**Kick-off memo: hot-swap AC power supply for the 1U network switch**

The switch feeds cameras, phones and access points over their data cables. It has two power bays, and customers must be able to change a failed supply while the other one carries the load. We need that supply: mains in, 56 V DC out, 100,000 a year.

**Electrical**
- 56 V ± 1 V, 1100 W continuous from one module.
- Mains 115 to 240 V ± 10 %, at most 12 A rms in steady running.
- Rides through a 10 ms mains gap at 1100 W.
- Two modules share the load within 3 A. A dead one must not load the bus.
- Separate lamps for input and output.

**The bay (fixed; seen from the cord side)**
- Takes a case 82.6 wide × 40.1 mm high, within 0.4 mm, for 260 mm ahead of the connector plane. In front of the mouth, 3 mm is free on each side.
- Retention: a catch face in the right wall, 254.5 mm ahead of the connector plane, with a pocket 3 mm deep behind it.
- Connector centre: 20 mm right of the centreline, 13.6 mm above the underside. Three power contacts at 5 mm pitch, six signals, two guide pins 27 mm apart that may be 1 mm off.
- Cooling air comes from inside the switch at 0 to 40 °C and leaves at the cord side.

**Handling**
- Overall length at most 375 mm; mass at most 1.8 kg.
- Changed with one hand and no tool; release force 5 to 20 N.
- The cord must come out before the module can. No power contact may make or break under load.
- Withdrawal pull 150 N; cord push 60 N.

**Standards**
- IEC 60320 C16 inlet; cord plugs are up to 21.5 mm high.
- IEC 62368-1, with reinforced insulation between mains and output; IP20.

Processes and suppliers are open.

# The design

## What the brief turns into

The output must carry 1100 / 56 = 19.64 A.

- **Input current.** At an estimated 90 % efficiency and 115 V less 10 %: 1100 / 0.9 / 103.5 = 11.8 A. The 12 A limit leaves no room for a poor power factor, so the input stage must shape its current.
- **Heat.** About 120 W. For a 20 K air rise: 120 / (1.2 × 1005 × 20) = 0.005 m³/s, or 5 l/s.
- **Height.** This is the scarce dimension: 40.1 mm outside, 38.1 mm inside 1.0 mm sheet.

## Main choices

| Question | Chosen | Alternative and why it loses |
|---|---|---|
| Where to store the 10 ms | 400 V bus, 2 × 330 µF | On the 56 V side, falling 1 V: 2 × 11 J / (56² − 55²) = 0.20 F. That does not fit |
| Fan | 40 × 40 × 56, two counter-rotating rotors | A single-rotor 40 mm fan is shorter, but one failure ends the cooling |
| Case | Folded 1.0 mm steel | 2 mm cast walls take another 2 mm from the 38.1 mm inside |
| Retention | Sprung catch in the side | A thumbscrew can be left loose, and does not notice the cord |
| Handle | Fixed low grip under the plug | A hinged bail must swing past a fitted cord |

## From mains to 56 V

Filter, bridge and boost stage feed the 400 V bus. A resonant half bridge and transformer bring it down to 56 V. OR-ing MOSFETs, surface-mounted on the main board and not drawn, are to keep a dead module off the shared bus. A small flyback converter supplies the controllers and fan.

The resonant stage should hold 56 V down to a bus of about 323 V (estimate). Hold-up is then ½ × 660 µF × (400² − 323²) / (1100 / 0.95) = 15.9 ms. The bus also ripples by 1158 / (2 × 314 × 660 µF × 400) = 7 V either way, so a gap that starts at its trough leaves 14.3 ms, and 11.1 ms with capacitors 20 % low. A bus of 390 V would leave those only 9.3 ms, so the boost controller is set to 400 V. Their ripple then peaks at 409 V, below the capacitors' 450 V.

The output droops from 56.5 V at no load to 55.5 V at full load. Two modules, each trimmed within ± 0.05 V, differ by 0.1 / 1.0 × 19.64 = 2.0 A.

## A 40 mm fan in a 40.1 mm case

The fan leaves no height for sheet, so floor and cover are cut away round it and the rear panel carries it. Three lips on the cover and a film baffle at its side limit the leakage back round it. The main board narrows to a 36.5 mm tail beside it, which carries the output connector.

The board's top is at 7.6 mm. Heat sinks 30 mm high end at 37.6 mm, at least 0.7 mm under the cover's insulating film. Their nine fins, 17 × 1.0 mm, lie along the flow. The primary sink takes 19 + 13 + 6 + 4 + 4 = 46 W; at an estimated 0.86 K/W it runs 40 K above its air. The control boards stand upright along the right side to save floor area.

Air leaves through hexagons 3.3 mm across flats at 4.3 mm pitch, which is 59 % open with 1.0 mm webs.

## Latch, cord and grip

The latch is one leaf of 1.0 mm spring strip, riveted inside the right wall at its rear. Two prongs stand 2.2 mm out of the wall. Ramps lead them in, and their cut ends hold behind the bay's catch face with 0.5 mm of play. The finger tab is at the front end, so thumb and fingers squeeze tab and grip together.

The leaf bends mainly at a waist 10 mm wide and 13 mm long. At the end of the stroke, with an estimated 8.3 N on the tab: 8.3 × 111 / (10 × 1² / 6) = 553 MPa, or about 730 MPa at the waist's corners. That calls for hard 301 strip. The face stops the arm inward; a bulge in the nose's side wall, 2.0 mm proud, stops it outward.

The catch should clear after about 8 mm at the tab. A plug as wide as the inlet's 24 mm recess leaves the tab about 3 mm, so the cord has to come out first.

The inlet's centre is at 22.9 mm, so a 21.5 mm plug reaches down to 12.15 mm. The grip's posts end at 12.0 mm.

For the 150 N pull, the grip sits 7 mm left of centre and the tray's two tongues are 63 mm apart, so the left tongue takes 150 × 38.5 / 63 = 92 N. Its 1 mm step adds bending: 92 × 1 / (9 × 1² / 6) + 92 / 9 = 71 MPa, about half the yield of mild sheet. If the pull acts at the top of the posts, each grip screw sees 150 × 11 / 6.45 / 3 = 85 N, which 7 mm of thread in plastic holds: 85 / (π × 3 × 7) = 1.3 MPa of shear, against roughly 30 MPa for PC-ABS.

## Mating while live

Contact lengths set the order: earth 9, return 8, plus 7, signals 6.5, enable 5 mm. On withdrawal the enable pin parts 2 mm before the plus blade, and that travel is the time to stop the current. The guide funnels accept pins 1.3 mm off.

## Pieces and processes at 100,000 a year

| Piece | Material | Process and what it asks |
|---|---|---|
| Base, cover, rear panel | Galvanised steel DX51D, 1.0 | Progressive die; one gauge, bend reliefs, extruded collars giving M3 screws 2.1 mm of thread |
| Front shell, handle tray | Same, painted | Same; earth contacts masked |
| Latch leaf | Spring steel 301, 1.0 | Progressive die; 4 mm bend radii, overbend |
| Grip, latch tab | PC-ABS V0 | Injection moulded, 1° draft, 0.5° in the grip's cores and flutes; the tab is moulded over the leaf |
| Liner; cover liner and baffle | PP V0; PC V0, 0.5 | Steel-rule die |
| Thermal pad | Silicone, 0.5 | Steel-rule die |
| Two heat sinks | Aluminium 6063-T6 | One extruded section, sawn, drilled, tapped |
| Main and two control boards | FR4, 1.6 | Four layers; 2 oz copper on the main board |

Fan, inlet, lamps, output connector, magnetics, semiconductors, capacitors, relay, fasteners, labels and cord sets are bought.

## Order of assembly

1. Press eight standoffs and the earth stud into the base, and the ninth standoff into the tray. Rivet in the leaf with its tab.
2. Slide the tray on over the latch arm and screw it down. Slide in the liner from behind.
3. Build the sinks with their devices, then solder the main board complete.
4. Lower the board past its edge notches, screw it to nine standoffs, and fit the earth lug.
5. Fit rear panel and fan from behind.
6. Fit the front shell with its lamps.
7. Connect the inlet's leads in front of the face and snap it in. The grip follows, because its posts stand 0.1 mm above the inlet flange's lower edge.
8. Connect fan and lamps, close the cover, and stick the label, which is not drawn, into its recess.

## Check against the brief

The model that follows still lacks the latch screen asked for below, which holds up its release.

| Target | Verdict |
|---|---|
| 100,000 a year | Dies, moulds and one extrusion suit it; not costed |
| 56 V ± 1 V, 1100 W | Sized for it, with ± 0.5 V droop; to be tested |
| 115 to 240 V ± 10 %, 12 A | 11.8 A at the estimated efficiency and a power factor of 1. The two multiplied must reach 1100 / (103.5 × 12) = 0.886, or the losses must come down; to be tested |
| 10 ms gap | 14.3 ms by calculation with nominal capacitors, and ½ × 528 µF × (391² − 323²) / 1158 = 11.1 ms with capacitors 20 % low; to be tested. The resonant stage must also regulate at ripple peaks of 409 V, which is to be tested as well. The margin is gone if that stage loses its 56 V at 330 V already, so its lower limit is to be tested too |
| Sharing within 3 A; dead module off the bus | 2.0 A by calculation; to be tested |
| Two lamps | Met |
| Case 82.6 × 40.1 mm | Met; the bulge stands 2.0 mm out, ahead of the mouth |
| Catch | Met: 2.2 mm out, 254 mm ahead of the connector plane |
| Connector position, 1 mm misalignment | Position met. The funnels catch pins 1.3 mm off, but the connector is fixed and the case has only 0.4 mm of play, so the bay's connector must float at least the other 0.6 mm; the buyer has yet to say whether it does |
| Air at 0 to 40 °C | Bridge junction near 114 °C, 126 °C with one rotor stopped (estimates); to be tested |
| 375 mm, 1.8 kg | Met: 336.6 mm, 1.6 kg |
| One hand, no tool, 5 to 20 N | About 7 N; to be tested |
| Cord out first | To be tested with the narrowest plugs |
| No contact under load | Order met; shutdown within the 2 mm to be tested |
| 150 N pull | Tongues and grip screws hold by calculation; bending of the tray, and a pull with the latch still shut, to be tested |
| 60 N cord push | The inlet's flange bears on the face; bending of the perforated face to be tested |
| C16 inlet | Met; below about 122 V the current passes the standard's 10 A and relies on the inlet's 15 A rating. A 10 A cord set could overheat there, so modules for mains of 115 to 127 V are packed with a C15 cord set rated for 15 A, and the label on the cover asks for the same |
| IEC 62368-1 | Missed at the latch opening, where a thin tool can reach live parts until the screen is in. Transformer pin rows are 28 and 16 mm apart; to be tested |
| IP20 | Met: vents 3.8 mm across corners, fan guard 4.4 mm, latch opening about 10 mm, against a limit of 12.5 mm |

Weak spots, all of them still open:
- The latch opening stops a finger but not a thin tool, so protection from the live parts is missed there. A plastic screen behind it must keep a tool off them. Its shape has to be worked out: it must clear the arm's stroke, also close the way under the inlet to the mains leads' solder joints, and still go in past the lid's tabs.
- Each bulk capacitor carries about 2.0 A of ripple against 1.7 A rated at 105 °C, so it relies on running cooler. Its core temperature and life in 40 °C air have to be worked out before release; if they fall short, a type rated for 2.0 A must replace it.
- Plug and grip are only 0.15 mm apart. The tolerances of inlet, face, tray and grip have to be added up; if they come to more, the grip's posts must be made lower.
- The controllers' programs are still to be written, and the start-up, sharing and shutdown behaviour depends on them.

design.py (build123d, millimetres) builds the pieces and their assembly, and ends with product, the parts list, where each made piece names the folder of its shop programs. Its other words: bodies: what moves as one, the first standing still; joins: how the copies of a body hold; joints: a tree, each at 0 in the pose drawn; stops: copies that meet at the end of a range; cables: drawn only; order: each copy with the way it comes from, and how far; show: about six seconds of the product at work; part_of: the larger machine; in_place: wound, tied or threaded where it sits; limbs: a latch, tab or flap that bends as part of its piece; yearly: how many are made in a year; spec: the ratings, loads, sizes and flows of such a product; tools: tool points with their payload. Part 1 of 2:

FILE: design.py
"""Hot-swap 1100 W AC to 56 V DC power module. The inlet face lies at y = 0; the case runs to +y."""
import math

from build123d import *


# Case
W, H, L = 82.6, 40.1, 301
T, R = 1.0, 1.0                             # sheet, inside radius of its bends
NOSE, HANDLE = 39.5, 35.6                   # painted part behind the face, tray before it
OUT, IN, MID, LID = W / 2, W / 2 - T, W / 2 - T / 2, H - T
EDGE = IN - 0.2                             # edge of cover and shell between the walls
BEND, RELIEF, PLAY = R + T, 1.0, 0.3
COVER_SCREWS, SHELL_SCREW = [(35.3, 74.5), (35.3, 271.5)], (31.8, 7)
TAB_W, TAB_END = 10, 4
SLOT_XS, SLOT_W, SLOT_L, SLOT_Y = [16 * i for i in range(-2, 3)], 10, 2.2, 51
NOTCH_L, FINGER_END = 2.8, 53.5
RECESS_AT, RECESS_W, RECESS_L, RECESS_H = (19.5, 129.5), 33, 72, 0.3
JOG_ANGLE = 30
SIDE_Z, SKIRT_Z = 34.6, 30.5                # screws and skirts inside the left wall
SHELL_SIDE_YS, COVER_SIDE_YS = (14, 49), (64, 195)
LAP_SCREWS, LAP_W, LAP_END = [(-31.5, 46), (31.5, 46)], 9, 51
REAR_SCREWS, REAR_FOOT = [(7, L - 6), (33, L - 6)], 12
EAR_Y, EAR_ZS, EAR_W, EAR_R, EAR_JOG = L - 14, (6.8, SIDE_Z), 8, 0.8, L - 7.5  # tie the rear panel to the left wall
FACE_PEG_XS, PEG_W = (-20, 20), 8
WALL_SLOT_Y, WALL_SLOT_L, WALL_SLOT_H = 57, 5, 3
EARTH_Y, EARTH_Z, STUD_D = 46, 25, 4        # in the bare zinc of the base
M3, CLEAR_D, COLLAR_H, STANDOFF_D = 3, 3.4, 1.1, 4.2
HEAD_D, HEAD_H = 5.5, 0.7                   # undercut countersunk head
SEAT_D = HEAD_D - 2 * HEAD_H

# Face
VENT_AF, VENT_PITCH, VENT_TOP, VENT_ROWS, VENT_HALF = 3.3, 4.3, 32.6, 8, 38.2
LAMP_XS, LAMP_HOLE, BEZEL_D, HOLDER_L, LAMP_BACK = (-32.25, -10.75), 4.5, 6, 6.5, 4
INLET_X, INLET_Z, INLET_W, INLET_H = 15.6, 22.9, 27.5, 20  # IEC 60320 C16 panel opening
INLET_FRONT, INLET_FLOOR, INLET_BACK, TERMINAL_END = -2.5, 14.5, 17, 26
# IEC 60320: looking into the inlet with earth up, line is on the left
LIVE_AT, NEUTRAL_AT, EARTH_AT = (INLET_X - 7, INLET_Z - 2), (INLET_X + 7, INLET_Z - 2), (INLET_X, INLET_Z + 2)
FLAG_Y, FLAG_H = TERMINAL_END + 2, 7.5      # where a lead leaves its receptacle

# Handle
RIM_H, LIP_H, LIP_HALF = 5.5, 3.2, 36.5
GRIP_X, WINDOW_W, WINDOW_Y0, WINDOW_Y1 = -7, 47, -19.5, -5
BAR_L, BAR_W, BAR_H, POST_PITCH, POST_W, POST_L, POST_H, POST_Y = 54, 7.5, 2.5, 21, 7, 9.5, 11, -27.2  # a plug 21.5 high passes over
POST_XS = (GRIP_X - POST_PITCH, GRIP_X + POST_PITCH)
GRIP_SCREWS = [(x, -25.5) for x in (*POST_XS, GRIP_X)]
PILOT_D, DRAFT = 2.4, 1

# Latch
LEAF_T, LEAF_R, LEAF_Z, LEAF_W, ARM_W, BLADE_W = 1.0, 4, 18, 20, 10, 7
LEAF_END, ROOT_Y, WAIST_Y, SET_Y, FORK_Y, CATCH_Y, CATCH_OUT = 109, 96, 83, 79, 67, 47, 2.2
LEAF_FREE = 4.5                             # degrees that it is set further out than it sits
RIB_Y, RIB_L, RIB_W, RIB_H = 39, 68, 4, 0.8
BLADE_X, CRANK_ANGLE, CRANK_Y = 38.5, 45, -2.2
RIVETS = [((ROOT_Y + LEAF_END) / 2, LEAF_Z + side * 5) for side in (-1, 1)]
RIVET_D, RIVET_HOLE, RIVET_SINK = 3, 3.1, 0.6
GUARD_Y, GUARD_OUT, GUARD_Z0, GUARD_Z1 = 6, T + LEAF_T, 6.6, 24.7
KEY_X0, KEY_X1, KEY_Y0, KEY_Y1, KEY_H, KEY_WALL = 30.5, 40.7, -22.5, -8, 12.5, 1.6
LEAF_SLOPE = GUARD_OUT / (SET_Y - GUARD_Y)  # from inside the wall, out through its window, to the guard
# The face stops the arm once the catch is well inside the wall
PIVOT_Y, LATCH_SWING = (WAIST_Y + ROOT_Y) / 2, 5.2  # the arm bends too; as a plain hinge it sinks the catch 3.9, not 2.9
LATCH_STOP = IN - LEAF_T + SET_Y * LEAF_SLOPE - PIVOT_Y * math.tan(math.radians(LATCH_SWING))

# Fan: fan 40, holes 32 apart
FAN, FAN_L, FAN_PITCH, FAN_FLANGE, FAN_BORE, HUB_D = 40, 56, 32, 5, 38, 21
GUSSET_X, GUSSET_L = 11, 15
FAN_X, FAN_Z, FAN_Y, FAN_CUT_Y = -IN + 0.7 + FAN / 2, H / 2, L - T - FAN_L / 2, 241
FAN_CUT_X, FAN_STEP_Y, FAN_FRONT = FAN_X + FAN / 2 - PLAY, 253, FAN_Y - FAN_L / 2
FAN_LIPS, FAN_LIP_Z = [(-37.3, -31.2), (-29.6, -13.2), (-11.6, FAN_CUT_X - RELIEF)], 36
FAN_HOLE, FAN_SCREW_D, FAN_HEAD_D = 3.5, 4, 6.2
FAN_SEAT_D, FAN_LEAD_Z = FAN_HEAD_D - 2 * HEAD_H, 28
FAN_SCREWS = [(FAN_X + i * FAN_PITCH / 2, FAN_Z + k * FAN_PITCH / 2) for i in (-1, 1) for k in (-1, 1)]

# Boards and what stands on them
BOARD_Z, BOARD_T, BOARD_HALF, BOARD_FRONT, TAIL_X, TAIL_END = 6, 1.6, 38, 3, 1.5, L - 3
DECK = BOARD_Z + BOARD_T
MOUNTS = [(-32, 20.5), (33, 57), (-33, 64), (-1.5, 132), (-32, 180.5), (32.5, 181.5), (-1, 235.5), (6, 281.5), (33.5, 281.5)]
LINER_T, PAD_T, LEAD_L, LEAD_PLAY = 0.5, 0.5, 3.1, 0.3
WASHER_D, WASHER_T = 7, 0.5
SINK_X, SINK_H, SPINE, FIN_L, FIN_T, FIN_PITCH, FINS_ABOVE, FINS_BELOW = -13.5, 30, 6, 17, 1.0, 3.3, 3, 6
FIN_OFF = (CLEAR_D + FIN_T) / 2             # one gap is wider, for the screws
CLAMP_Z = SINK_H - FIN_T / 2 - (FINS_ABOVE - 1) * FIN_PITCH - FIN_OFF  # JEDEC TO-247: the leads' shoulders end 19.3 under the hole
FOOT_X, FOOT_STEP, FOOT_DRILL, FOOT_TAP = SINK_X - 3.5, 1, 12.5, 10
SENSOR_X, SENSOR_Z, LUG_T = SINK_X - SPINE / 2, 24, 0.5
SINKS = {"primary": {"ends": (71.5, 174), "feet": (79.5, 156), "holds": ("D1", "Q1", "D2", "Q2", "Q3"), "sensor": True},
         "secondary": {"ends": (213, 239), "feet": (216, 236), "holds": ("Q4", "Q5")}}
CARD_X, CARD_L, CARD_H, CARD_LIFT, HEADER_PITCH, HEADER_Z = 35.5, 64, 25, 0.5, 2.54, 4
HEADER_YS = [(i - 11.5) * HEADER_PITCH for i in range(24)]
TIE_AT, TIE_HOLE, BUNDLE = (CARD_L / 2 - 3, CARD_H - 3), 3, 2.4
PLUGS = {"fan connector": (-22.5, 21.5), "lamp connector": (-7, 21.5)}  # on the secondary card
OUTPUT_X, OUTPUT_W, OUTPUT_L, OUTPUT_H, OUTPUT_DEPTH, GUIDE_PITCH = 20, 34, 15, 12, 10, 27
BLADE_XS, SIGNAL_XS, SIGNAL_ZS = (-7.5, -2.5, 2.5), (6, 8.5), (8.5, 6, 3.5)  # earth, return, plus; six signals, their rows in the order of their tails
BLADE, PIN, CONTACT_ROOT, TAIL_YS = (1.2, 7), 0.64, 13.5, (-13, -10.5, -8)
LEADS = {  # diameter, and the places of pins 1, 2, ...
    "x capacitor": (0.8, [(0, 11.25), (0, -11.25)]),
    "y capacitor": (0.6, [(0, -3.75), (0, 3.75)]),
    "filter choke": (1.4, [(5, 7.5), (-5, 7.5), (-5, -7.5), (5, -7.5)]),
    "relay": (1.0, [(6.1, -6), (6.1, 6), (8.1, 0), (-6.1, 6)]),
    "bridge": (1.1, [(2.6, y) for y in (-12.5, -2.5, 5, 12.5)]),
    "to247": (1.2, [(2.6, y) for y in (-5.45, 0, 5.45)]),
    "to220": (0.9, [(1.8, -2.54), (3.9, 0), (1.8, 2.54)]),
    "boost choke": (1.5, [(0, -9), (0, 9)]),
    "bulk capacitor": (1.7, [(-5, 0), (5, 0)]),
    "main transformer": (1.7, [(-8.5, -14), (8.5, -14), *[(x, 14) for x in (-14, -9, -2.5, 2.5, 9, 14)]]),
    "standby transformer": (0.8, [(2.5, -8), (7.5, -8), (-7.5, -8), (-2.5, -8), (5, 8), (-5, 8)]),
    "output capacitor": (0.6, [(2.5, 0), (-2.5, 0)]),
    "output choke": (2.2, [(0, -5), (0, 5)]),
    "thermistor": (0.5, [(-1.25, -1.5), (1.25, -1.5)]),
    "output connector": (1.1, [(x, y) for x in BLADE_XS + SIGNAL_XS for y in TAIL_YS]),
    "fan connector": (0.7, [(2.5 * i - 5, 0) for i in range(5)]),
    "lamp connector": (0.5, [(2 * i - 3, 0) for i in range(4)]),
    "primary header": (0.7, [(-HEADER_PITCH / 2, y) for y in HEADER_YS[:18] + HEADER_YS[22:]]),
    "secondary header": (0.7, [(-HEADER_PITCH / 2, y) for y in HEADER_YS]),
}
PARTS = {  # kind, x, y, turn
    "L1": ("filter choke", -6.5, 19, 0), "L2": ("filter choke", -13, 46, -90),
    "C1": ("x capacitor", -21, 19, 0), "C2": ("x capacitor", -13, 61, -90),
    "C3": ("y capacitor", -32, 10.5, 0), "C4": ("y capacitor", -32, 30.5, 180),
    "K1": ("relay", 18.5, 62, 0), "L3": ("boost choke", 11.5, 83, 90),
    "D1": ("bridge", SINK_X, 87, 0), "TH2": ("thermistor", SENSOR_X, SINKS["primary"]["ends"][0], 0),
    **{ref: ("to247", SINK_X + PAD_T, 111 + 18 * i, 0) for i, ref in enumerate(("Q1", "D2", "Q2", "Q3"))},
    "C6": ("bulk capacitor", 14.5, 114, 0), "C7": ("bulk capacitor", 14.5, 150, 0),
    "T1": ("main transformer", 6, 196, 0), "T2": ("standby transformer", -26, 196, 0),
    "Q4": ("to220", SINK_X, 220, 0), "Q5": ("to220", SINK_X, 232, 0),
    "C9": ("output capacitor", 11, 222, 0), "C10": ("output capacitor", 23, 222, 0),
    "C11": ("output capacitor", 11, 234, 0), "C12": ("output capacitor", 10, 264, 0),
    "L4": ("output choke", 10, 249, 0), "J2": ("output connector", OUTPUT_X, L, 0),
    "J3": ("primary header", CARD_X, 143, 0), "J4": ("secondary header", CARD_X, 233.5, 0),
}
BODY_T = {"bridge": 4.6, "to247": 5, "to220": 2.7}
MAINS_PADS = [(26, 37), (18.2, 37)]         # live, neutral
FUSE_AT, FUSE_PEG_D = (14, 46), 2.7         # the 16 A holder and its peg's hole

CUT = Mode.SUBTRACT
UP = (Align.CENTER, Align.CENTER, Align.MIN)


# Features that many pieces share; each works on the part that is being built
def block(x0, x1, y0, y1, z0, z1, mode=Mode.ADD):
    with Locations((x0, y0, z0)):
        Box(x1 - x0, y1 - y0, z1 - z0, align=Align.MIN, mode=mode)


def rod(at, way, d, length, mode=Mode.ADD):
    add(Solid.make_cylinder(d / 2, length, Plane(at, z_dir=way)), mode=mode)


def panel(plane, u0, u1, v0, v1, depth, r=0.45, mode=Mode.ADD, taper=0):
    """A rounded rectangle, extruded from the plane."""
    with BuildSketch(plane) as outline:
        with Locations(((u0 + u1) / 2, (v0 + v1) / 2)):
            RectangleRounded(u1 - u0, v1 - v0, r)
    extrude(outline.sketch, depth, mode=mode, taper=taper)


def folded(plane, path, length, t=T, r=R):
    """Sheet that is folded along a middle line."""
    points = [Vector(p) for p in path]
    normals = [Vector(0, 0, 1).cross(b - a).normalized() for a, b in zip(points, points[1:])]
    pairs = list(zip([normals[0], *normals], [*normals, normals[-1]]))
    left, right = ([p + (a + b) * (side * t / 2 / (1 + a.dot(b))) for p, (a, b) in zip(points, pairs)] for side in (1, -1))
    with BuildSketch(plane) as section:
        Polygon(*left, *reversed(right), align=None)
        for one, other, (a, b) in list(zip(left, right, pairs))[1:-1]:
            for corner, radius in zip((one, other), (r, r + t) if a.cross(b).Z > 0 else (r + t, r)):
                fillet(section.vertices().sort_by_distance(corner)[0], radius)
    extrude(section.sketch, length, dir=plane.z_dir)


def across(y):
    """Sketch in x and z, extruded toward the front."""
    return Plane.XZ.offset(-y)


def along(x):
    """Sketch in y and z, extruded toward the right."""
    return Plane.YZ.offset(x)


def level(z):
    return Plane.XY.offset(z)


def collar(at, way):
    """An extruded M3 hole: from the face at `at` through the sheet."""
    rod(at, way, M3 + T, T + COLLAR_H)
    rod(at, way, M3, T + COLLAR_H, CUT)


def countersink(at, way, hole=SEAT_D, depth=HEAD_H):
    add(Solid.make_cone(hole / 2 + depth, hole / 2, depth, Plane(at, z_dir=way)), mode=CUT)
    rod(at, way, hole, T, CUT)


def screw_tab(x, y, end):
    """A tab of the right wall that lies under the lid."""
    foot = LID - BEND - RELIEF
    block(IN, OUT, y - TAB_W / 2 - RELIEF, y + TAB_W / 2 + RELIEF, foot, H, CUT)
    folded(across(y + TAB_W / 2), [(MID, foot), (MID, LID - T / 2), (x - end, LID - T / 2)], TAB_W)
    collar((x, y, LID), (0, 0, -1))


def skirt(side, x, y0, y1, z):
    """The lid's edge at x, turned down to z."""
    root = x - side * BEND
    block(*sorted((root, side * OUT)), y0, y1, LID, H, CUT)
    folded(across(y1), [(root - side, H - T / 2), (x - side * T / 2, H - T / 2), (x - side * T / 2, z)], y1 - y0)


JOG_RUN = T / math.tan(math.radians(JOG_ANGLE))
WALL_SCREWS = [(y, SIDE_Z) for y in (SHELL_SIDE_YS[1], *COVER_SIDE_YS)] + [(EAR_Y, z) for z in EAR_ZS]


# Case
def make_base():
    with BuildPart() as base:
        folded(across(L), [(-MID, H), (-MID, T / 2), (MID, T / 2), (MID, H)], L - NOSE)
        panel(level(0), -W, FAN_CUT_X, FAN_FRONT - PLAY, L + 5, BEND + RELIEF, 0.5, CUT)
        for x, y in COVER_SCREWS:
            screw_tab(x, y, TAB_END)
        # The window that the latch sinks into
        panel(along(IN), CATCH_Y - 2, WAIST_Y + 1, LEAF_Z - LEAF_W / 2 - 1, LEAF_Z + LEAF_W / 2 + 1, T, 0.8, CUT)
        panel(along(IN), NOSE - 1, ROOT_Y, LEAF_Z - ARM_W / 2 - 1, LEAF_Z + ARM_W / 2 + 1, T, 0.5, CUT)
        for y, z in RIVETS:
            countersink((OUT, y, z), (-1, 0, 0), RIVET_HOLE, RIVET_SINK)
        panel(along(IN), WALL_SLOT_Y - WALL_SLOT_L / 2, WALL_SLOT_Y + WALL_SLOT_L / 2, SIDE_Z - WALL_SLOT_H / 2, SIDE_Z + WALL_SLOT_H / 2, T, 0.5, CUT)
        for y, z in WALL_SCREWS:
            countersink((-OUT, y, z), (1, 0, 0))
        rod((-OUT, EARTH_Y, EARTH_Z), (1, 0, 0), STUD_D, T, CUT)
        for x, y in LAP_SCREWS + REAR_SCREWS:
            countersink((x, y, 0), (0, 0, 1))
        for x, y in MOUNTS[1:]:
            rod((x, y, 0), (0, 0, 1), STANDOFF_D, T, CUT)
        for z0, z1 in ((0, EAR_ZS[0] + EAR_W / 2 + PLAY), (EAR_ZS[1] - EAR_W / 2 - PLAY, H)):
            block(-OUT, -IN, EAR_JOG - JOG_RUN - 2 * PLAY, L, z0, z1, CUT)
    return base.part


def make_cover():
    left = (SHELL_SIDE_YS[1] + 8, FAN_CUT_Y)
    right = (COVER_SCREWS[0][1] + TAB_W, COVER_SCREWS[1][1] - TAB_W)
    lip = FAN_FRONT - PLAY - T / 2
    with BuildPart() as cover:
        block(-EDGE, EDGE, NOSE, L, LID, H)
        skirt(-1, -IN, *left, SKIRT_Z)
        skirt(1, EDGE, *right, SIDE_Z)
        for side, x, y in ((-1, IN, left[0] - RELIEF), (1, EDGE, right[0] - RELIEF), (1, EDGE, right[1])):
            block(*sorted((side * (x - BEND - RELIEF / 2), side * OUT)), y, y + RELIEF, LID, H, CUT)
        panel(level(LID), -W, FAN_CUT_X, FAN_CUT_Y, L + 5, T, 0.5, CUT)
        panel(level(LID), FAN_CUT_X - 2, FAN_CUT_X + 1, FAN_CUT_Y, FAN_STEP_Y, T, 0.3, CUT)
        for x0, x1 in FAN_LIPS:  # they close the gap at the fan's outlet
            folded(along(x0), [(FAN_CUT_Y - 1, H - T / 2), (lip, H - T / 2), (lip, FAN_LIP_Z)], x1 - x0)
        for x in SLOT_XS:
            panel(level(LID), x - SLOT_W / 2, x + SLOT_W / 2, SLOT_Y - SLOT_L / 2, SLOT_Y + SLOT_L / 2, T, 0.5, CUT)
            panel(level(LID), x - SLOT_W / 2, x + SLOT_W / 2, NOSE - 1, NOSE + NOTCH_L, T, 0.3, CUT)
        # Label recess
        (x, y), u, v = RECESS_AT, RECESS_W / 2 + RECESS_H, RECESS_L / 2 + RECESS_H
        panel(level(LID), x - u, x + u, y - v, y + v, -RECESS_H, 1 + RECESS_H, taper=45)
        panel(level(H), x - u, x + u, y - v, y + v, -RECESS_H, 1 + RECESS_H, CUT, taper=45)
        for x, y in COVER_SCREWS:
            countersink((x, y, H), (0, 0, -1))
        for y in COVER_SIDE_YS:
            collar((-IN, y, SIDE_Z), (1, 0, 0))
    return cover.part


def vents():
    """Hexagons, clipped round the lamps, the inlet and the latch."""
    with BuildSketch() as field:
        for row in range(VENT_ROWS):
            with Locations((0, VENT_TOP - row * VENT_PITCH * math.sin(math.radians(60)))):
                with GridLocations(VENT_PITCH, 0, 18 + row % 2, 1):
                    RegularPolygon(VENT_AF / 2, 6, major_radius=False, rotation=30)
        Rectangle(2 * VENT_HALF, 2 * H, mode=Mode.INTERSECT)
        with Locations(*[(x, VENT_TOP) for x in LAMP_XS]):
            Rectangle(BEZEL_D + 1, BEZEL_D + 1, mode=CUT)
        with Locations((INLET_X, INLET_Z)):
            Rectangle(INLET_W + 3 * T, INLET_H + 3 * T, mode=CUT)
        with Locations((OUT, LEAF_Z + 2)):
            Rectangle(2 * (OUT - INLET_X), 20, mode=CUT)
    return [hole for hole in field.faces() if hole.area > 3.4]  # slivers are too small to punch

def make_front_shell():
    top, jog = H - T / 2, NOSE + 0.7
    with BuildPart() as shell:
        folded(along(-EDGE), [(T / 2, T), (T / 2, top), (NOSE, top)], 2 * EDGE)
        skirt(-1, -IN, BEND + 0.5, NOSE, SKIRT_Z)
        panel(along(-IN), NOSE - 5, SHELL_SIDE_YS[1] + 5, SKIRT_Z, LID - 1.5, T)  # ties the nose to the base
        for side in (-1, 1):
            corner = sorted((side * (IN - BEND), side * OUT))
            block(*corner, 0, BEND + 0.5, H - BEND - 0.5, H, CUT)
            block(*sorted((side * (IN - R), side * OUT)), 0, T, T, BEND, CUT)
        for x in SLOT_XS:  # fingers that dive under the cover and back its slots
            folded(along(x - SLOT_W / 2 + 0.3), [(NOSE - 1, top), (jog, top), (jog + JOG_RUN, top - T), (FINGER_END, top - T)], SLOT_W - 0.6)
        for x in FACE_PEG_XS:
            block(x - PEG_W / 2, x + PEG_W / 2, 0, T, 0, T)
        extrude([across(T) * hole for hole in vents()], T, dir=(0, -1, 0), mode=CUT)
        panel(across(T), INLET_X - INLET_W / 2, INLET_X + INLET_W / 2, INLET_Z - INLET_H / 2, INLET_Z + INLET_H / 2, T, 1, CUT)
        panel(across(T), LATCH_STOP, W, LEAF_Z - ARM_W / 2 - 1, GUARD_Z1 + 2, T, 0.5, CUT)
        for x in LAMP_XS:
            rod((x, 0, VENT_TOP), (0, 1, 0), LAMP_HOLE, T, CUT)
        countersink((*SHELL_SCREW, H), (0, 0, -1))
        for y in SHELL_SIDE_YS:
            collar((-IN, y, SIDE_Z), (1, 0, 0))
    return shell.part

def make_handle_tray():
    guard, lip, jog = MID + GUARD_OUT, -HANDLE + T / 2, NOSE - 2.3
    with BuildPart() as tray:
        folded(across(NOSE), [(-MID, RIM_H), (-MID, T / 2), (MID, T / 2), (MID, RIM_H)], NOSE + HANDLE)
        fillet(tray.edges().filter_by(Axis.X).group_by(Axis.Z)[-1].group_by(Axis.Y)[0], 2)
        block(-OUT, -IN, 0, NOSE, RIM_H, H)
        # The right wall bulges over the latch arm and stops it outward
        folded(across(NOSE), [(MID, BEND), (MID, GUARD_Z0), (guard, GUARD_Z0 + GUARD_OUT), (guard, GUARD_Z1),
                              (MID, GUARD_Z1 + GUARD_OUT), (MID, H)], NOSE - GUARD_Y)
        block(IN, OUT, 0, GUARD_Y, GUARD_Z1 + GUARD_OUT + 1.5, H)
        screw_tab(*SHELL_SCREW, TAB_END - 1)
        block(IN, OUT, 0, SHELL_SCREW[1] - TAB_W / 2, LID - BEND - RELIEF, H, CUT)
        # Front lip
        block(-LIP_HALF - RELIEF, LIP_HALF + RELIEF, -HANDLE, -HANDLE + BEND + 0.5, 0, T, CUT)
        folded(along(-LIP_HALF), [(lip + 3, T / 2), (lip, T / 2), (lip, LIP_H)], 2 * LIP_HALF)
        panel(level(0), GRIP_X - WINDOW_W / 2, GRIP_X + WINDOW_W / 2, WINDOW_Y0, WINDOW_Y1, T, 3, CUT)
        for x, y in LAP_SCREWS:  # tongues that lap onto the base's floor
            block(x - LAP_W / 2 - RELIEF, x + LAP_W / 2 + RELIEF, jog - 1, NOSE, 0, T, CUT)
            folded(along(x - LAP_W / 2), [(jog - 2, T / 2), (jog, T / 2), (jog + JOG_RUN, 1.5 * T), (LAP_END, 1.5 * T)], LAP_W)
            collar((x, y, T), (0, 0, 1))
        for x in FACE_PEG_XS:
            block(x - PEG_W / 2 - PLAY, x + PEG_W / 2 + PLAY, -PLAY, T + PLAY, 0, T, CUT)
        for x, y in GRIP_SCREWS:
            countersink((x, y, 0), (0, 0, 1))
        countersink((-OUT, SHELL_SIDE_YS[0], SIDE_Z), (1, 0, 0))
        rod((*MOUNTS[0], 0), (0, 0, 1), STANDOFF_D, T, CUT)
    return tray.part


def make_rear_panel():
    foot_x0, foot_x1, gap = FAN_CUT_X + 3, IN - 2, PLAY + 0.1
    with BuildPart() as rear:
        block(-IN + EAR_R, FAN_CUT_X - 0.2, L - T, L, 0, H)
        block(FAN_X, foot_x0 - RELIEF, L - T, L, T, LID)
        block(FAN_X, EDGE, L - T, L, T + BEND + 0.5, LID)
        folded(along(foot_x0), [(L - REAR_FOOT, 1.5 * T), (L - T / 2, 1.5 * T), (L - T / 2, FAN_Z)], foot_x1 - foot_x0)
        for z in EAR_ZS:  # ears run past the fan's flange in the wall's plane, then step inside the wall
            folded(level(z - EAR_W / 2), [(FAN_X, L - T / 2), (-MID, L - T / 2), (-MID, EAR_JOG), (T - MID, EAR_JOG - JOG_RUN),
                                          (T - MID, EAR_Y - EAR_W / 2)], EAR_W, T, EAR_R)
            collar((-IN, EAR_Y, z), (1, 0, 0))
        with BuildSketch(across(L)):  # fan guard
            with Locations((FAN_X, FAN_Z)):
                for radius, mode in ((18.8, Mode.ADD), (14.4, CUT), (13.2, Mode.ADD), (8.8, CUT)):
                    Circle(radius, mode=mode)
                for angle in (45, -45):
                    Rectangle(2 * FAN, 2, rotation=angle, mode=CUT)
        extrude(amount=T, mode=CUT)
        panel(across(L), OUTPUT_X - OUTPUT_W / 2 - gap, OUTPUT_X + OUTPUT_W / 2 + gap, DECK - gap, DECK + OUTPUT_H + gap, T, 0.5, CUT)
        for x, z in FAN_SCREWS:
            countersink((x, L, z), (0, -1, 0), FAN_SEAT_D)
        for x, y in REAR_SCREWS:
            collar((x, y, T), (0, 0, 1))
    return rear.part


# Handle and latch
def grip_outside():
    with BuildPart() as outside:
        for x in POST_XS:
            panel(level(T), x - POST_W / 2, x + POST_W / 2, POST_Y - POST_L / 2, POST_Y + POST_L / 2, POST_H, 0.8, taper=DRAFT)
        fillet(outside.edges().group_by(Axis.Z)[-1], 0.5)
        with BuildPart() as middle:
            block(GRIP_X - 5.3, GRIP_X + 5.3, WINDOW_Y0 - 11, WINDOW_Y0 - 0.5, T, T + POST_H - 0.5)
            draft(middle.faces().filter_by(Plane.XY, reverse=True), level(T), DRAFT)
            fillet(middle.edges().group_by(Axis.Z)[-1].filter_by(Axis.X), 2.2)
        panel(level(T), GRIP_X - BAR_L / 2, GRIP_X + BAR_L / 2, WINDOW_Y0 - BAR_W, WINDOW_Y0, BAR_H, 2, taper=DRAFT)
    return outside.part


def make_grip():
    front = POST_Y - POST_L / 2
    with BuildPart() as grip:
        add(grip_outside())
        for side in (-1, 1):
            x = GRIP_X + side * 3.35  # the middle post is cored beside its screw
            panel(level(T), x - 0.55, x + 0.55, WINDOW_Y0 - 9, WINDOW_Y0 - 2.5, POST_H - 3.5, 0.3, CUT, DRAFT / 2)
            for x in POST_XS:  # flutes in the post's front
                panel(level(T), x + side * 1.35 - 0.8, x + side * 1.35 + 0.8, front - 1, front + 3.2, POST_H - 1.8, 0.3, CUT, DRAFT / 2)
        for x, y in GRIP_SCREWS:
            with Locations((x, y, T)):
                Cone(PILOT_D / 2 + 0.05, PILOT_D / 2 - 0.05, 9, align=UP, mode=CUT)
    return grip.part


def on_arm(y, off=0):
    """A point of the leaf's middle line in plan, or one beside it."""
    return IN - LEAF_T / 2 + max(SET_Y - y, 0) * LEAF_SLOPE + off, y


def make_latch_leaf():
    z0, z1, prong_w = LEAF_Z - LEAF_W / 2, LEAF_Z + LEAF_W / 2, (LEAF_W - ARM_W) / 2 - 1.5 * LEAF_T
    run = (on_arm(CRANK_Y)[0] - BLADE_X) / math.tan(math.radians(CRANK_ANGLE))
    with BuildPart() as leaf:
        folded(level(z0), [on_arm(LEAF_END), on_arm(SET_Y), on_arm(CRANK_Y), (BLADE_X, CRANK_Y - run), (BLADE_X, KEY_Y0 + 4)], LEAF_W, LEAF_T, LEAF_R)
        fillet(leaf.edges().filter_by(Axis.X).group_by(Axis.Y)[-1], 2)
        for z in (LEAF_Z - ARM_W / 2 - LEAF_W, LEAF_Z + ARM_W / 2):  # the waist is the spring
            panel(along(IN), WAIST_Y, ROOT_Y, z, z + LEAF_W, -LEAF_T, 1.5, CUT)
            block(KEY_X0, W, KEY_Y0, FORK_Y, z, z + LEAF_W, CUT)
        for z in (z0, z1 - prong_w):  # two prongs: the ramp leads in, the cut end catches
            folded(level(z), [on_arm(FORK_Y + 1), on_arm(FORK_Y - 1.5), (OUT + CATCH_OUT - LEAF_T / 2, CATCH_Y)], prong_w, LEAF_T, LEAF_R)
        for z in (LEAF_Z - ARM_W, LEAF_Z + BLADE_W / 2):
            block(KEY_X0, OUT, KEY_Y0, KEY_Y1 + 0.5, z, z + ARM_W - BLADE_W / 2, CUT)
        rod((KEY_X0, KEY_Y0 + 8, LEAF_Z), (1, 0, 0), 3, OUT - KEY_X0, CUT)  # keys the tab
        # A shallow rib stiffens the arm, so that the leaf bends behind the prongs
        u, v = RIB_L / 2 + RIB_H, RIB_W / 2 + RIB_H
        middle = Plane((*on_arm(RIB_Y), LEAF_Z), x_dir=(-LEAF_SLOPE, 1, 0), z_dir=(1, LEAF_SLOPE, 0))
        for side, mode in ((-1, Mode.ADD), (1, CUT)):
            panel(middle.offset(side * LEAF_T / 2), -u, u, -v, v, -RIB_H, 1 + RIB_H, mode, 45)
        for y, z in RIVETS:
            rod((IN, y, z), (-1, 0, 0), RIVET_HOLE, LEAF_T, CUT)
    return leaf.part


def latch_tab_outside():
    with BuildPart() as outside:
        with BuildSketch(level(LEAF_Z)):
            with Locations(((KEY_X0 + KEY_X1) / 2, (KEY_Y0 + KEY_Y1) / 2)):
                RectangleRounded(KEY_X1 - KEY_X0, KEY_Y1 - KEY_Y0, 1)
        extrude(amount=KEY_H / 2, both=True, taper=DRAFT)
        fillet(outside.edges().group_by(Axis.Z)[-1], 0.6)
        for way in (1, -1):  # finger ribs
            for y in (KEY_Y0 + 2.5 + 3 * i for i in range(4)):
                add(Solid.make_cone(0.8, 0.7, KEY_H / 2 - 1, Plane((KEY_X1 - 0.3, y, LEAF_Z), z_dir=(0, 0, way))))
    return outside.part


def make_latch_tab():
    with BuildPart() as tab:
        add(latch_tab_outside())
        panel(level(LEAF_Z - KEY_H / 2), KEY_X0 + KEY_WALL, BLADE_X - LEAF_T / 2 - KEY_WALL, KEY_Y0 + KEY_WALL, KEY_Y1 - KEY_WALL,
              KEY_H - KEY_WALL, 0.8, CUT, DRAFT)
        add(make_latch_leaf(), mode=CUT)
    return tab.part


# Insulation
def make_liner():
    z, x, top = T + LINER_T / 2, IN - LINER_T / 2, SKIRT_Z - 0.5
    flat = IN - 4
    with BuildPart() as liner:
        block(-flat, flat, BOARD_FRONT, FAN_CUT_Y, T, T + LINER_T)
        block(TAIL_X, flat, FAN_CUT_Y, L - REAR_FOOT - 1, T, T + LINER_T)
        folded(across(FAN_CUT_Y), [(-x, top), (-x, z), (0, z)], FAN_CUT_Y - LAP_END - 4, LINER_T)
        folded(across(L - REAR_FOOT - 1), [(TAIL_X, z), (x, z), (x, top)], L - REAR_FOOT - LEAF_END - 1, LINER_T)
        for x, y in LAP_SCREWS:
            block(*sorted((x - math.copysign(LAP_W / 2 + 0.5, x), math.copysign(IN, x))), NOSE - 4, LAP_END + 0.5, T, BEND, CUT)
        for x, y in MOUNTS:
            rod((x, y, T), (0, 0, 1), STANDOFF_D + 0.3, T, CUT)
    return liner.part


def make_cover_liner():
    with BuildPart() as liner:
        panel(level(LID - RECESS_H), -BOARD_HALF, COVER_SCREWS[0][0] - TAB_END - 1, SLOT_Y + 4, FAN_CUT_Y, -LINER_T, 3)
    return liner.part


def make_baffle():
    """It keeps the air from leaking back round the fan's barrel and out of the case's cut-outs."""
    with BuildPart() as baffle:
        side = along(FAN_X + FAN / 2)
        panel(side, FAN_FRONT, L - T - PLAY, T + PLAY, LID - PLAY, LINER_T, 1)
        panel(side, FAN_Y - 2.5, FAN_Y + 2.5, FAN_LEAD_Z - 7.5, FAN_LEAD_Z + 7.5, LINER_T, 1, CUT)  # passes the fan's plug
    return baffle.part


def make_sink_pad():
    """It lies behind the live tabs; the bridge has an insulated case, and sits on the sink with paste."""
    ys = [PARTS[ref][2] for ref in seats("to247")]
    with BuildPart() as pad:
        panel(along(SINK_X), ys[0] - 8.8, SINKS["primary"]["ends"][1] + 1.5, DECK + 0.2, DECK + SINK_H, PAD_T, 1)
        for y in ys:
            rod((SINK_X, y, DECK + CLAMP_Z), (1, 0, 0), CLEAR_D, PAD_T, CUT)
    return pad.part


# Heat sinks and boards
def sink_section():
    with BuildSketch() as section:
        with Locations((SINK_X - SPINE / 2, DECK + SINK_H / 2)):
            Rectangle(SPINE, SINK_H)
        with Locations(*[(SINK_X - SPINE - FIN_L / 2, DECK + CLAMP_Z + side * (FIN_OFF + i * FIN_PITCH))
                         for side, count in ((1, FINS_ABOVE), (-1, FINS_BELOW)) for i in range(count)]):
            Rectangle(FIN_L, FIN_T)
        with Locations((SINK_X, DECK)):  # the foot stands back from the semiconductors' pads
            Rectangle(2 * FOOT_STEP, 3, mode=CUT)
        fillet(section.vertices(), 0.4)
    return section.sketch


def blind_holes(ends, feet, sensor):
    return [((FOOT_X, y, DECK), (0, 0, 1)) for y in feet] + [((SENSOR_X, ends[0], DECK + SENSOR_Z), (0, 1, 0))] * sensor


def sink(ends, feet, holds, sensor=False):
    with BuildPart() as body:
        extrude(across(ends[1]) * sink_section(), ends[1] - ends[0], dir=(0, -1, 0))
        for at, way in blind_holes(ends, feet, sensor):
            rod(at, way, M3, FOOT_TAP, CUT)
            rod(at, way, M3 - 0.5, FOOT_DRILL, CUT)
        for ref in holds:
            rod((SINK_X, PARTS[ref][2], DECK + CLAMP_Z), (-1, 0, 0), M3, SPINE + 0.5, CUT)
    return body.part


def make_primary_sink():
    return sink(**SINKS["primary"])


def make_secondary_sink():
    return sink(**SINKS["secondary"])


FEET = [(FOOT_X, y) for each in SINKS.values() for y in each["feet"]]


def seat(ref):
    kind, x, y, turn = PARTS[ref]
    return Location((x, y, DECK), (0, 0, turn))


def seats(*kinds):
    return [ref for ref in PARTS if PARTS[ref][0] in kinds]


def board_outline():
    with BuildSketch() as outline:
        Polygon((-BOARD_HALF, BOARD_FRONT), (BOARD_HALF, BOARD_FRONT), (BOARD_HALF, TAIL_END), (TAIL_X, TAIL_END),
                (TAIL_X, FAN_CUT_Y), (-BOARD_HALF, FAN_CUT_Y), align=None)
        for x, y in (*COVER_SCREWS, SHELL_SCREW):  # notches let it drop in past the lid's tabs and the earth stud
            with Locations((x - TAB_END - 0.8, y)):
                Rectangle(W, TAB_W + 1.6, align=(Align.MIN, Align.CENTER), mode=CUT)
        with Locations((-OUT, EARTH_Y)):
            Rectangle(22, STUD_D + 2, mode=CUT)
        fillet(outline.vertices(), 0.8)
    return outline.sketch


def make_main_board():
    with BuildPart() as board:
        with BuildSketch():
            add(board_outline())
            with Locations(*MOUNTS, *FEET):
                Circle(3.2 / 2, mode=CUT)
            with Locations(*MAINS_PADS):
                Circle(2.15 / 2, mode=CUT)
            with Locations(FUSE_AT):
                Circle(FUSE_PEG_D / 2, mode=CUT)
            for ref, (kind, x, y, turn) in PARTS.items():
                d, pins = LEADS[kind]
                with Locations(Location((x, y), turn)):
                    with Locations(*pins):
                        Circle((d + LEAD_PLAY) / 2, mode=CUT)
        extrude(amount=BOARD_T)
    return board.part


def card_outline():
    with BuildSketch() as outline:
        with Locations((0, CARD_H / 2)):
            RectangleRounded(CARD_L, CARD_H, 1)
    return outline.sketch


def card_pins(kind):
    """Where the header's pins pass the card, whose parts face the middle of the module."""
    return [(-y, HEADER_Z - CARD_LIFT) for x, y in LEADS[kind][1]]


def plug_pins(kind):
    return [(PLUGS[kind][0] + u, PLUGS[kind][1] + v) for u, v in LEADS[kind][1]]


def card(kind, plugs=()):
    with BuildPart() as board:
        with BuildSketch():
            add(card_outline())
            for each, pins in [(kind, card_pins(kind)), *[(plug, plug_pins(plug)) for plug in plugs]]:
                with Locations(*pins):
                    Circle((LEADS[each][0] + LEAD_PLAY) / 2, mode=CUT)
            with Locations(TIE_AT):
                Circle(TIE_HOLE / 2, mode=CUT)
        extrude(amount=BOARD_T)
    return board.part


def make_primary_card():
    return card("primary header")


def make_secondary_card():
    return card("secondary header", PLUGS)


def card_seat(ref):
    return Plane((CARD_X + BOARD_T, PARTS[ref][2], DECK + CARD_LIFT), x_dir=(0, -1, 0), z_dir=(-1, 0, 0)).location


def plug_seat(kind):
    return card_seat("J4") * Location((*PLUGS[kind], BOARD_T))


# Bought parts of the circuit; each stands on z = 0
def leads(kind, top):
    d, pins = LEADS[kind]
    for x, y in pins:
        rod((x, y, -LEAD_L), (0, 0, 1), d, LEAD_L + top)


def make_x_capacitor():
    with BuildPart() as part:
        panel(level(0), -6, 6, -13.2, 13.2, 20, 1)
        leads("x capacitor", 1)
    return part.part


def make_y_capacitor():
    with BuildPart() as part:
        rod((-2.5, 0, 7), (1, 0, 0), 9.5, 5)
        fillet(part.edges().filter_by(GeomType.CIRCLE), 2)
        leads("y capacitor", 6)
    return part.part


def toroid(kind, d, bore, width, turns):
    """A wound ring that stands on a foot, its axis along x."""
    with BuildPart() as part:
        with BuildSketch(Plane((0, 0, d / 2 + 0.5), x_dir=(0, 1, 0), z_dir=(1, 0, 0))):
            Circle(d / 2 - 0.8)
            with PolarLocations(d / 2 - 0.9, turns):
                Circle(0.9)
            Circle(bore / 2, mode=CUT)
        extrude(amount=width / 2, both=True)
        block(-width / 2, width / 2, -d / 2 + 3, d / 2 - 3, 0, 2)
        leads(kind, 1)
    return part.part


def make_filter_choke():
    return toroid("filter choke", 24, 9, 13, 32)


def make_boost_choke():
    return toroid("boost choke", 29, 9, 20, 40)


def make_relay():
    with BuildPart() as part:
        panel(level(0), -9.5, 9.5, -7.7, 7.7, 15.5)
        leads("relay", 1)
    return part.part


def semiconductor(kind, width, below, above):
    """Its back lies on x = 0."""
    with BuildPart() as part:
        block(0, BODY_T[kind], -width / 2, width / 2, CLAMP_Z - below, CLAMP_Z + above)
        block(0, 4.5, -width / 2, width / 2, CLAMP_Z - below, CLAMP_Z - 3.5)
        rod((0, 0, CLAMP_Z), (1, 0, 0), CLEAR_D, BODY_T[kind], CUT)
        leads(kind, CLAMP_Z - below + 1)
    return part.part


def make_bridge():
    return semiconductor("bridge", 30, 11, 9)


def make_to247():
    return semiconductor("to247", 15.9, 14.8, 6.2)


def make_to220():
    return semiconductor("to220", 10, 12.7, 3.3)


def can(kind, d, height):
    with BuildPart() as part:
        Cylinder(d / 2, height, align=UP)
        fillet(part.edges().group_by(Axis.Z)[-1], 0.8)
        leads(kind, 1)
    return part.part


def make_bulk_capacitor():
    return can("bulk capacitor", 35, 25)  # 5.7 stay free over its vent


def make_output_capacitor():
    return can("output capacitor", 10, 20)


def make_output_choke():
    return can("output choke", 14, 22)


def transformer(kind, width, length, height):
    with BuildPart() as part:
        block(-width / 2, width / 2, -length / 2, length / 2, 0, 3)
        block(-width / 2, width / 2, -length / 3, length / 3, 3, height)
        rod((0, 0, height / 5), (0, 0, 1), length - 2, 0.7 * height)
        leads(kind, 1)
    return part.part


def make_main_transformer():
    return transformer("main transformer", 38, 32, 27)


def make_standby_transformer():
    return transformer("standby transformer", 20, 20, 15)

def header(kind):
    d, pins = LEADS[kind]
    with BuildPart() as part:
        block(-HEADER_PITCH, 0, HEADER_YS[0] - HEADER_PITCH / 2, HEADER_YS[-1] + HEADER_PITCH / 2, 0, HEADER_Z + HEADER_PITCH / 2)
        leads(kind, 1)
        for x, y in pins:
            rod((0, y, HEADER_Z), (1, 0, 0), d, BOARD_T + 1)
    return part.part


def make_primary_header():
    return header("primary header")


def make_secondary_header():
    return header("secondary header")


def make_thermistor():
    """Its lug lies on y = 0."""
    with BuildPart() as part:
        panel(across(0), -3, 3, SENSOR_Z - 6, SENSOR_Z + 3, LUG_T, 2.5)
        panel(level(SENSOR_Z - 13), -2, 2, -3, 0, 8, 1.2)
        rod((0, 0, SENSOR_Z), (0, -1, 0), CLEAR_D, LUG_T, CUT)
        leads("thermistor", SENSOR_Z - 12)
    return part.part


PLUG_H = {"fan connector": 9.8, "lamp connector": 8}


def plug(kind, length, width):
    """A wire-to-board header with its plug in it, as one solid"""
    with BuildPart() as part:
        panel(level(0), -length / 2, length / 2, -width / 2, width / 2, PLUG_H[kind] - 2.5)
        panel(level(0), 1 - length / 2, length / 2 - 1, 0.8 - width / 2, width / 2 - 0.8, PLUG_H[kind])
        leads(kind, 1)
    return part.part


def make_cable_tie():
    """It passes the card's hole, and holds the lamp leads on the card's top edge."""
    low, high, strap = TIE_AT[1] + 0.8, CARD_H + BUNDLE, 0.8
    with BuildPart() as tie:
        panel(along(TIE_AT[0] - 1.25), low - strap, high + strap, -0.3 - strap, BOARD_T + 0.3 + strap, 2.5, 1)
        panel(along(TIE_AT[0] - 1.25), low, high, -0.3, BOARD_T + 0.3, 2.5, 0.25, CUT)
    return tie.part

def make_output_connector():
    """Its mouth lies on y = 0. Two funnels take the bay's guide pins, from 1.3 off, before any contact meets."""
    with BuildPart() as housing:
        block(-OUTPUT_W / 2, OUTPUT_W / 2, -OUTPUT_L, 0, 0, OUTPUT_H)
        panel(across(0), -10, 10, 1.2, OUTPUT_H - 1.2, OUTPUT_DEPTH, 0.5, CUT)
        for x in (-GUIDE_PITCH / 2, GUIDE_PITCH / 2):
            rod((x, 0, OUTPUT_H / 2), (0, -1, 0), 3.2, OUTPUT_L - 1, CUT)
            countersink((x, 0, OUTPUT_H / 2), (0, -1, 0), 3.2, 1.3)
        for x, z, width, height in [(x, OUTPUT_H / 2, *BLADE) for x in BLADE_XS] + [(x, z, PIN, PIN) for x in SIGNAL_XS for z in SIGNAL_ZS]:
            block(x - width / 2 + 0.02, x + width / 2 - 0.02, -CONTACT_ROOT, 0, z - height / 2, z + height / 2, CUT)  # a press fit
        leads("output connector", 1)
    return housing.part


def contact(width, height, length):
    with BuildPart() as part:
        block(-width / 2, width / 2, -CONTACT_ROOT, length - OUTPUT_DEPTH, -height / 2, height / 2)
        chamfer(part.edges().group_by(Axis.Y)[-1], 0.2)
    return part.part


SIGNAL_SEATS = [seat("J2") * Location((x, 0, z)) for x in SIGNAL_XS for z in SIGNAL_ZS]
BLADE_SEATS = [seat("J2") * Location((x, 0, OUTPUT_H / 2)) for x in BLADE_XS]


# Fan, inlet, lamps
def make_fan():
    with BuildPart() as fan:
        with BuildSketch():
            Circle(FAN / 2 + 1)
            Rectangle(FAN, FAN, mode=Mode.INTERSECT)
        extrude(amount=FAN_L / 2, both=True)
        for z in (-FAN_L / 2, -FAN_FLANGE / 2, FAN_L / 2 - FAN_FLANGE):
            panel(level(z), -FAN / 2, FAN / 2, -FAN / 2, FAN / 2, FAN_FLANGE, 2.5)
        for x in (-GUSSET_X, GUSSET_X):  # gussets behind each stage's intake flange
            for z in (FAN_FLANGE - FAN_L / 2, FAN_FLANGE / 2):
                with BuildSketch(along(x)):
                    Polygon((-FAN / 2, z), (FAN / 2, z), (FAN_PITCH / 2, z + GUSSET_L), (-FAN_PITCH / 2, z + GUSSET_L), align=None)
                extrude(amount=0.6, both=True)
        Cylinder(FAN_BORE / 2, FAN_L, mode=CUT)
        Cylinder(HUB_D / 2, 8)
        Cylinder(1.5, FAN_L - 10)
        for angle in (45, -45):
            Box(FAN, 1.2, 4, rotation=(0, 0, angle))
        for x, y in ((x - FAN_X, z - FAN_Z) for x, z in FAN_SCREWS):
            rod((x, y, -FAN_L / 2), (0, 0, 1), FAN_HOLE, FAN_L, CUT)
    return fan.part


def rotor(blades, lean):
    with BuildPart() as wheel:
        with PolarLocations(14, blades):
            Box(11, 0.9, 20, rotation=(lean, 0, 0))
        Cylinder(FAN_BORE / 2 - 0.6, 20, mode=Mode.INTERSECT)
        Cylinder(HUB_D / 2, 21)
        Cylinder(1.53, 21, mode=CUT)
    return wheel.part


def make_intake_rotor():
    return rotor(5, 35)


def make_outlet_rotor():
    return rotor(4, -35)


def make_inlet():
    """IEC 60320 C16: recess 24.25 x 16.3, with its key."""
    u, v = INLET_W / 2 - 0.05, INLET_H / 2 - 0.05
    with BuildPart() as inlet:
        panel(across(0), -15, 15, -11, 11, -INLET_FRONT, 2)
        chamfer(inlet.edges().group_by(Axis.Y)[0], 0.4)
        panel(across(INLET_BACK), -u, u, -v, v, INLET_BACK, 1.2)
        for side in (-1, 1):  # snap barbs
            with BuildSketch(along(-5)):
                Polygon((T, side * v), (T, side * (v + 0.6)), (T + 4, side * v), align=None)
            extrude(amount=10, dir=(1, 0, 0))
        with BuildSketch(across(INLET_FLOOR)) as recess:
            Rectangle(24.25, 16.3)
            chamfer(recess.vertices().group_by(Axis.Y)[-1], 4.4)
            fillet(recess.vertices().group_by(Axis.Y)[0], 2)
            with Locations((0, -16.3 / 2)):
                SlotOverall(9, 3.4, rotation=90, mode=CUT)
        extrude(amount=INLET_FLOOR - INLET_FRONT, mode=CUT)
        for x, z in (LIVE_AT, NEUTRAL_AT, EARTH_AT):
            block(x - INLET_X - 1, x - INLET_X + 1, INLET_FLOOR, INLET_BACK, z - INLET_Z - 2, z - INLET_Z + 2, CUT)
    return inlet.part


def blade(length):
    """IEC 60320 pin, 2 x 4, with a tab 4.8 x 0.8."""
    with BuildPart() as pin:
        block(-1, 1, INLET_FLOOR - length, INLET_BACK, -2, 2)
        chamfer(pin.edges().group_by(Axis.Y)[0], 0.4)
        block(-0.4, 0.4, INLET_BACK, TERMINAL_END, -2.4, 2.4)
    return pin.part


def make_line_pin():
    return blade(12)


def make_earth_pin():
    return blade(15)


def make_receptacle():
    """An insulated flag receptacle on a tab 4.8 x 0.8; its lead leaves upward."""
    with BuildPart() as flag:
        block(-1.8, 1.8, INLET_BACK + 2, FLAG_Y, -3.3, 3.3)
        panel(level(-3.3), -2, 2, FLAG_Y - 2, FLAG_Y + 2, FLAG_H + 3.3, 1.5)
        block(-0.4, 0.4, INLET_BACK, TERMINAL_END, -2.4, 2.4, CUT)
    return flag.part


def make_lamp_holder():
    """The lamp and its legs are potted in it."""
    with BuildPart() as holder:
        with BuildSketch(Plane.XZ):
            r = LAMP_HOLE / 2
            Polygon((0, 0.8), (BEZEL_D / 2 - 0.4, 0.8), (BEZEL_D / 2, 0), (r, 0), (r, -T), (r + 0.3, -T),
                    (r - 0.05, -3), (r - 0.05, -HOLDER_L), (0, -HOLDER_L), align=None)
        revolve(axis=Axis.Z)
        add(Location((0, 0, -LAMP_BACK)) * make_lamp(), mode=CUT)
    return holder.part


def make_lamp():
    with BuildPart() as lamp:
        rod((0, 0, 1), (0, 0, 1), 3, 4.16)
        fillet(lamp.edges().group_by(Axis.Z)[-1], 1.4)
        Cylinder(1.9, 1, align=UP)
        for x in (-1.25, 1.25):
            rod((x, 0, 0), (0, 0, -1), 0.5, HOLDER_L - LAMP_BACK)
    return lamp.part


# Fasteners
def cross_recess(top):
    for angle in (0, 90):
        with BuildSketch(Plane.XZ.rotated((0, 0, angle))) as wing:
            Polygon((-1.5, top), (-0.4, top - 1.5), (0.4, top - 1.5), (1.5, top), align=None)
        extrude(wing.sketch, 0.3, both=True, mode=CUT)


def flat_screw(length, d=M3, head=HEAD_D):
    with BuildPart() as screw:
        with Locations((0, 0, -HEAD_H)):
            Cone(head / 2 - HEAD_H, head / 2, HEAD_H, align=UP)
        rod((0, 0, 0), (0, 0, -1), d, length)
        chamfer(screw.edges().group_by(Axis.Z)[0], 0.3)
        cross_recess(0)
    return screw.part


def pan_screw(length):
    """ISO 7045, on a captive spring washer whose underside is z = 0."""
    with BuildPart() as screw:
        rod((0, 0, WASHER_T), (0, 0, 1), 5.6, 2.4)
        fillet(screw.edges().group_by(Axis.Z)[-1], 1.2)
        Cylinder(WASHER_D / 2, WASHER_T, align=UP)
        rod((0, 0, 0), (0, 0, -1), M3, length - WASHER_T)
        chamfer(screw.edges().group_by(Axis.Z)[0], 0.35)
        cross_recess(WASHER_T + 2.4)
    return screw.part


def make_rivet():
    with BuildPart() as rivet:
        with Locations((0, 0, -RIVET_SINK)):
            Cone(RIVET_HOLE / 2, RIVET_HOLE / 2 + RIVET_SINK, RIVET_SINK, align=UP)
        rod((0, 0, 0), (0, 0, -1), RIVET_D, LEAF_T + T)
        rod((0, 0, -LEAF_T - T), (0, 0, -1), 1.5 * RIVET_D, 0.8)
    return rivet.part


def ring(d, bore, height):
    with BuildPart() as part:
        Cylinder(d / 2, height, align=UP)
        Cylinder(bore / 2, height, align=UP, mode=CUT)
    return part.part


def make_earth_stud():
    with BuildPart() as stud:
        Cylinder(STUD_D / 2, 10, align=UP)
        chamfer(stud.edges().group_by(Axis.Z)[-1], 0.45)
    return stud.part


def make_earth_lug():
    with BuildPart() as lug:
        Cylinder(4, 0.8, align=UP)
        block(0, 7, -1.8, 1.8, 0, 0.8)
        rod((6, 0, 1.8), (1, 0, 0), 3.6, 6)
        Cylinder(2.15, 0.8, align=UP, mode=CUT)
    return lug.part


def make_earth_nut():
    with BuildPart() as nut:
        with BuildSketch():
            RegularPolygon(3.5, 6, major_radius=False)
            Circle(STUD_D / 2, mode=CUT)
        extrude(amount=3.2)
    return nut.part


def facing(at, way):
    return Plane(at, z_dir=way).location


def on_stud(height):
    return Plane((-IN + height, EARTH_Y, EARTH_Z), x_dir=(0, -1, 0), z_dir=(1, 0, 0)).location


LEFT, RIGHT, FRONT, REAR, BELOW, ABOVE = [-1, 0, 0], [1, 0, 0], [0, -1, 0], [0, 1, 0], [0, 0, -1], [0, 0, 1]
BOARD_SEATS = [Location((x, y, DECK)) for x, y in MOUNTS]
SINK_SEATS = [facing((x, y, BOARD_Z), BELOW) for x, y in FEET] + [
    seat(ref) * facing((BODY_T[PARTS[ref][0]], 0, CLAMP_Z), RIGHT) for each in SINKS.values() for ref in each["holds"]] + [
    seat("TH2") * facing((0, -LUG_T, SENSOR_Z), FRONT)]

if __name__ == "__main__":
    here = Location()
    case_screw, plastic_screw, board_screw, sink_screw = flat_screw(4), flat_screw(8), pan_screw(6), pan_screw(10)
    fan_screw, receptacle, tie, signal_pin = flat_screw(8, FAN_SCREW_D, FAN_HEAD_D), make_receptacle(), make_cable_tie(), contact(PIN, PIN, 6.5)
    standoff, holder, lamp, line_pin, rivet = ring(STANDOFF_D, M3, BOARD_Z), make_lamp_holder(), make_lamp(), make_line_pin(), make_rivet()
    x_capacitor, y_capacitor, filter_choke = make_x_capacitor(), make_y_capacitor(), make_filter_choke()
    to247, to220, bulk_capacitor, output_capacitor = make_to247(), make_to220(), make_bulk_capacitor(), make_output_capacitor()
    assembly = Compound(children=[
        here * make_base(),  # Base-1
        here * make_cover(),  # Cover-1
        here * make_front_shell(),  # Front shell-1
        here * make_handle_tray(),  # Handle tray-1
        here * make_rear_panel(),  # Rear panel-1
        here * make_grip(),  # Grip-1
        here * make_latch_leaf(),  # Latch leaf-1
        here * make_latch_tab(),  # Latch tab-1
        here * make_liner(),  # Liner-1
        here * make_cover_liner(),  # Cover liner-1
        here * make_baffle(),  # Air baffle-1
        here * make_sink_pad(),  # Thermal pad-1
        here * make_primary_sink(),  # Primary heat sink-1
        here * make_secondary_sink(),  # Secondary heat sink-1
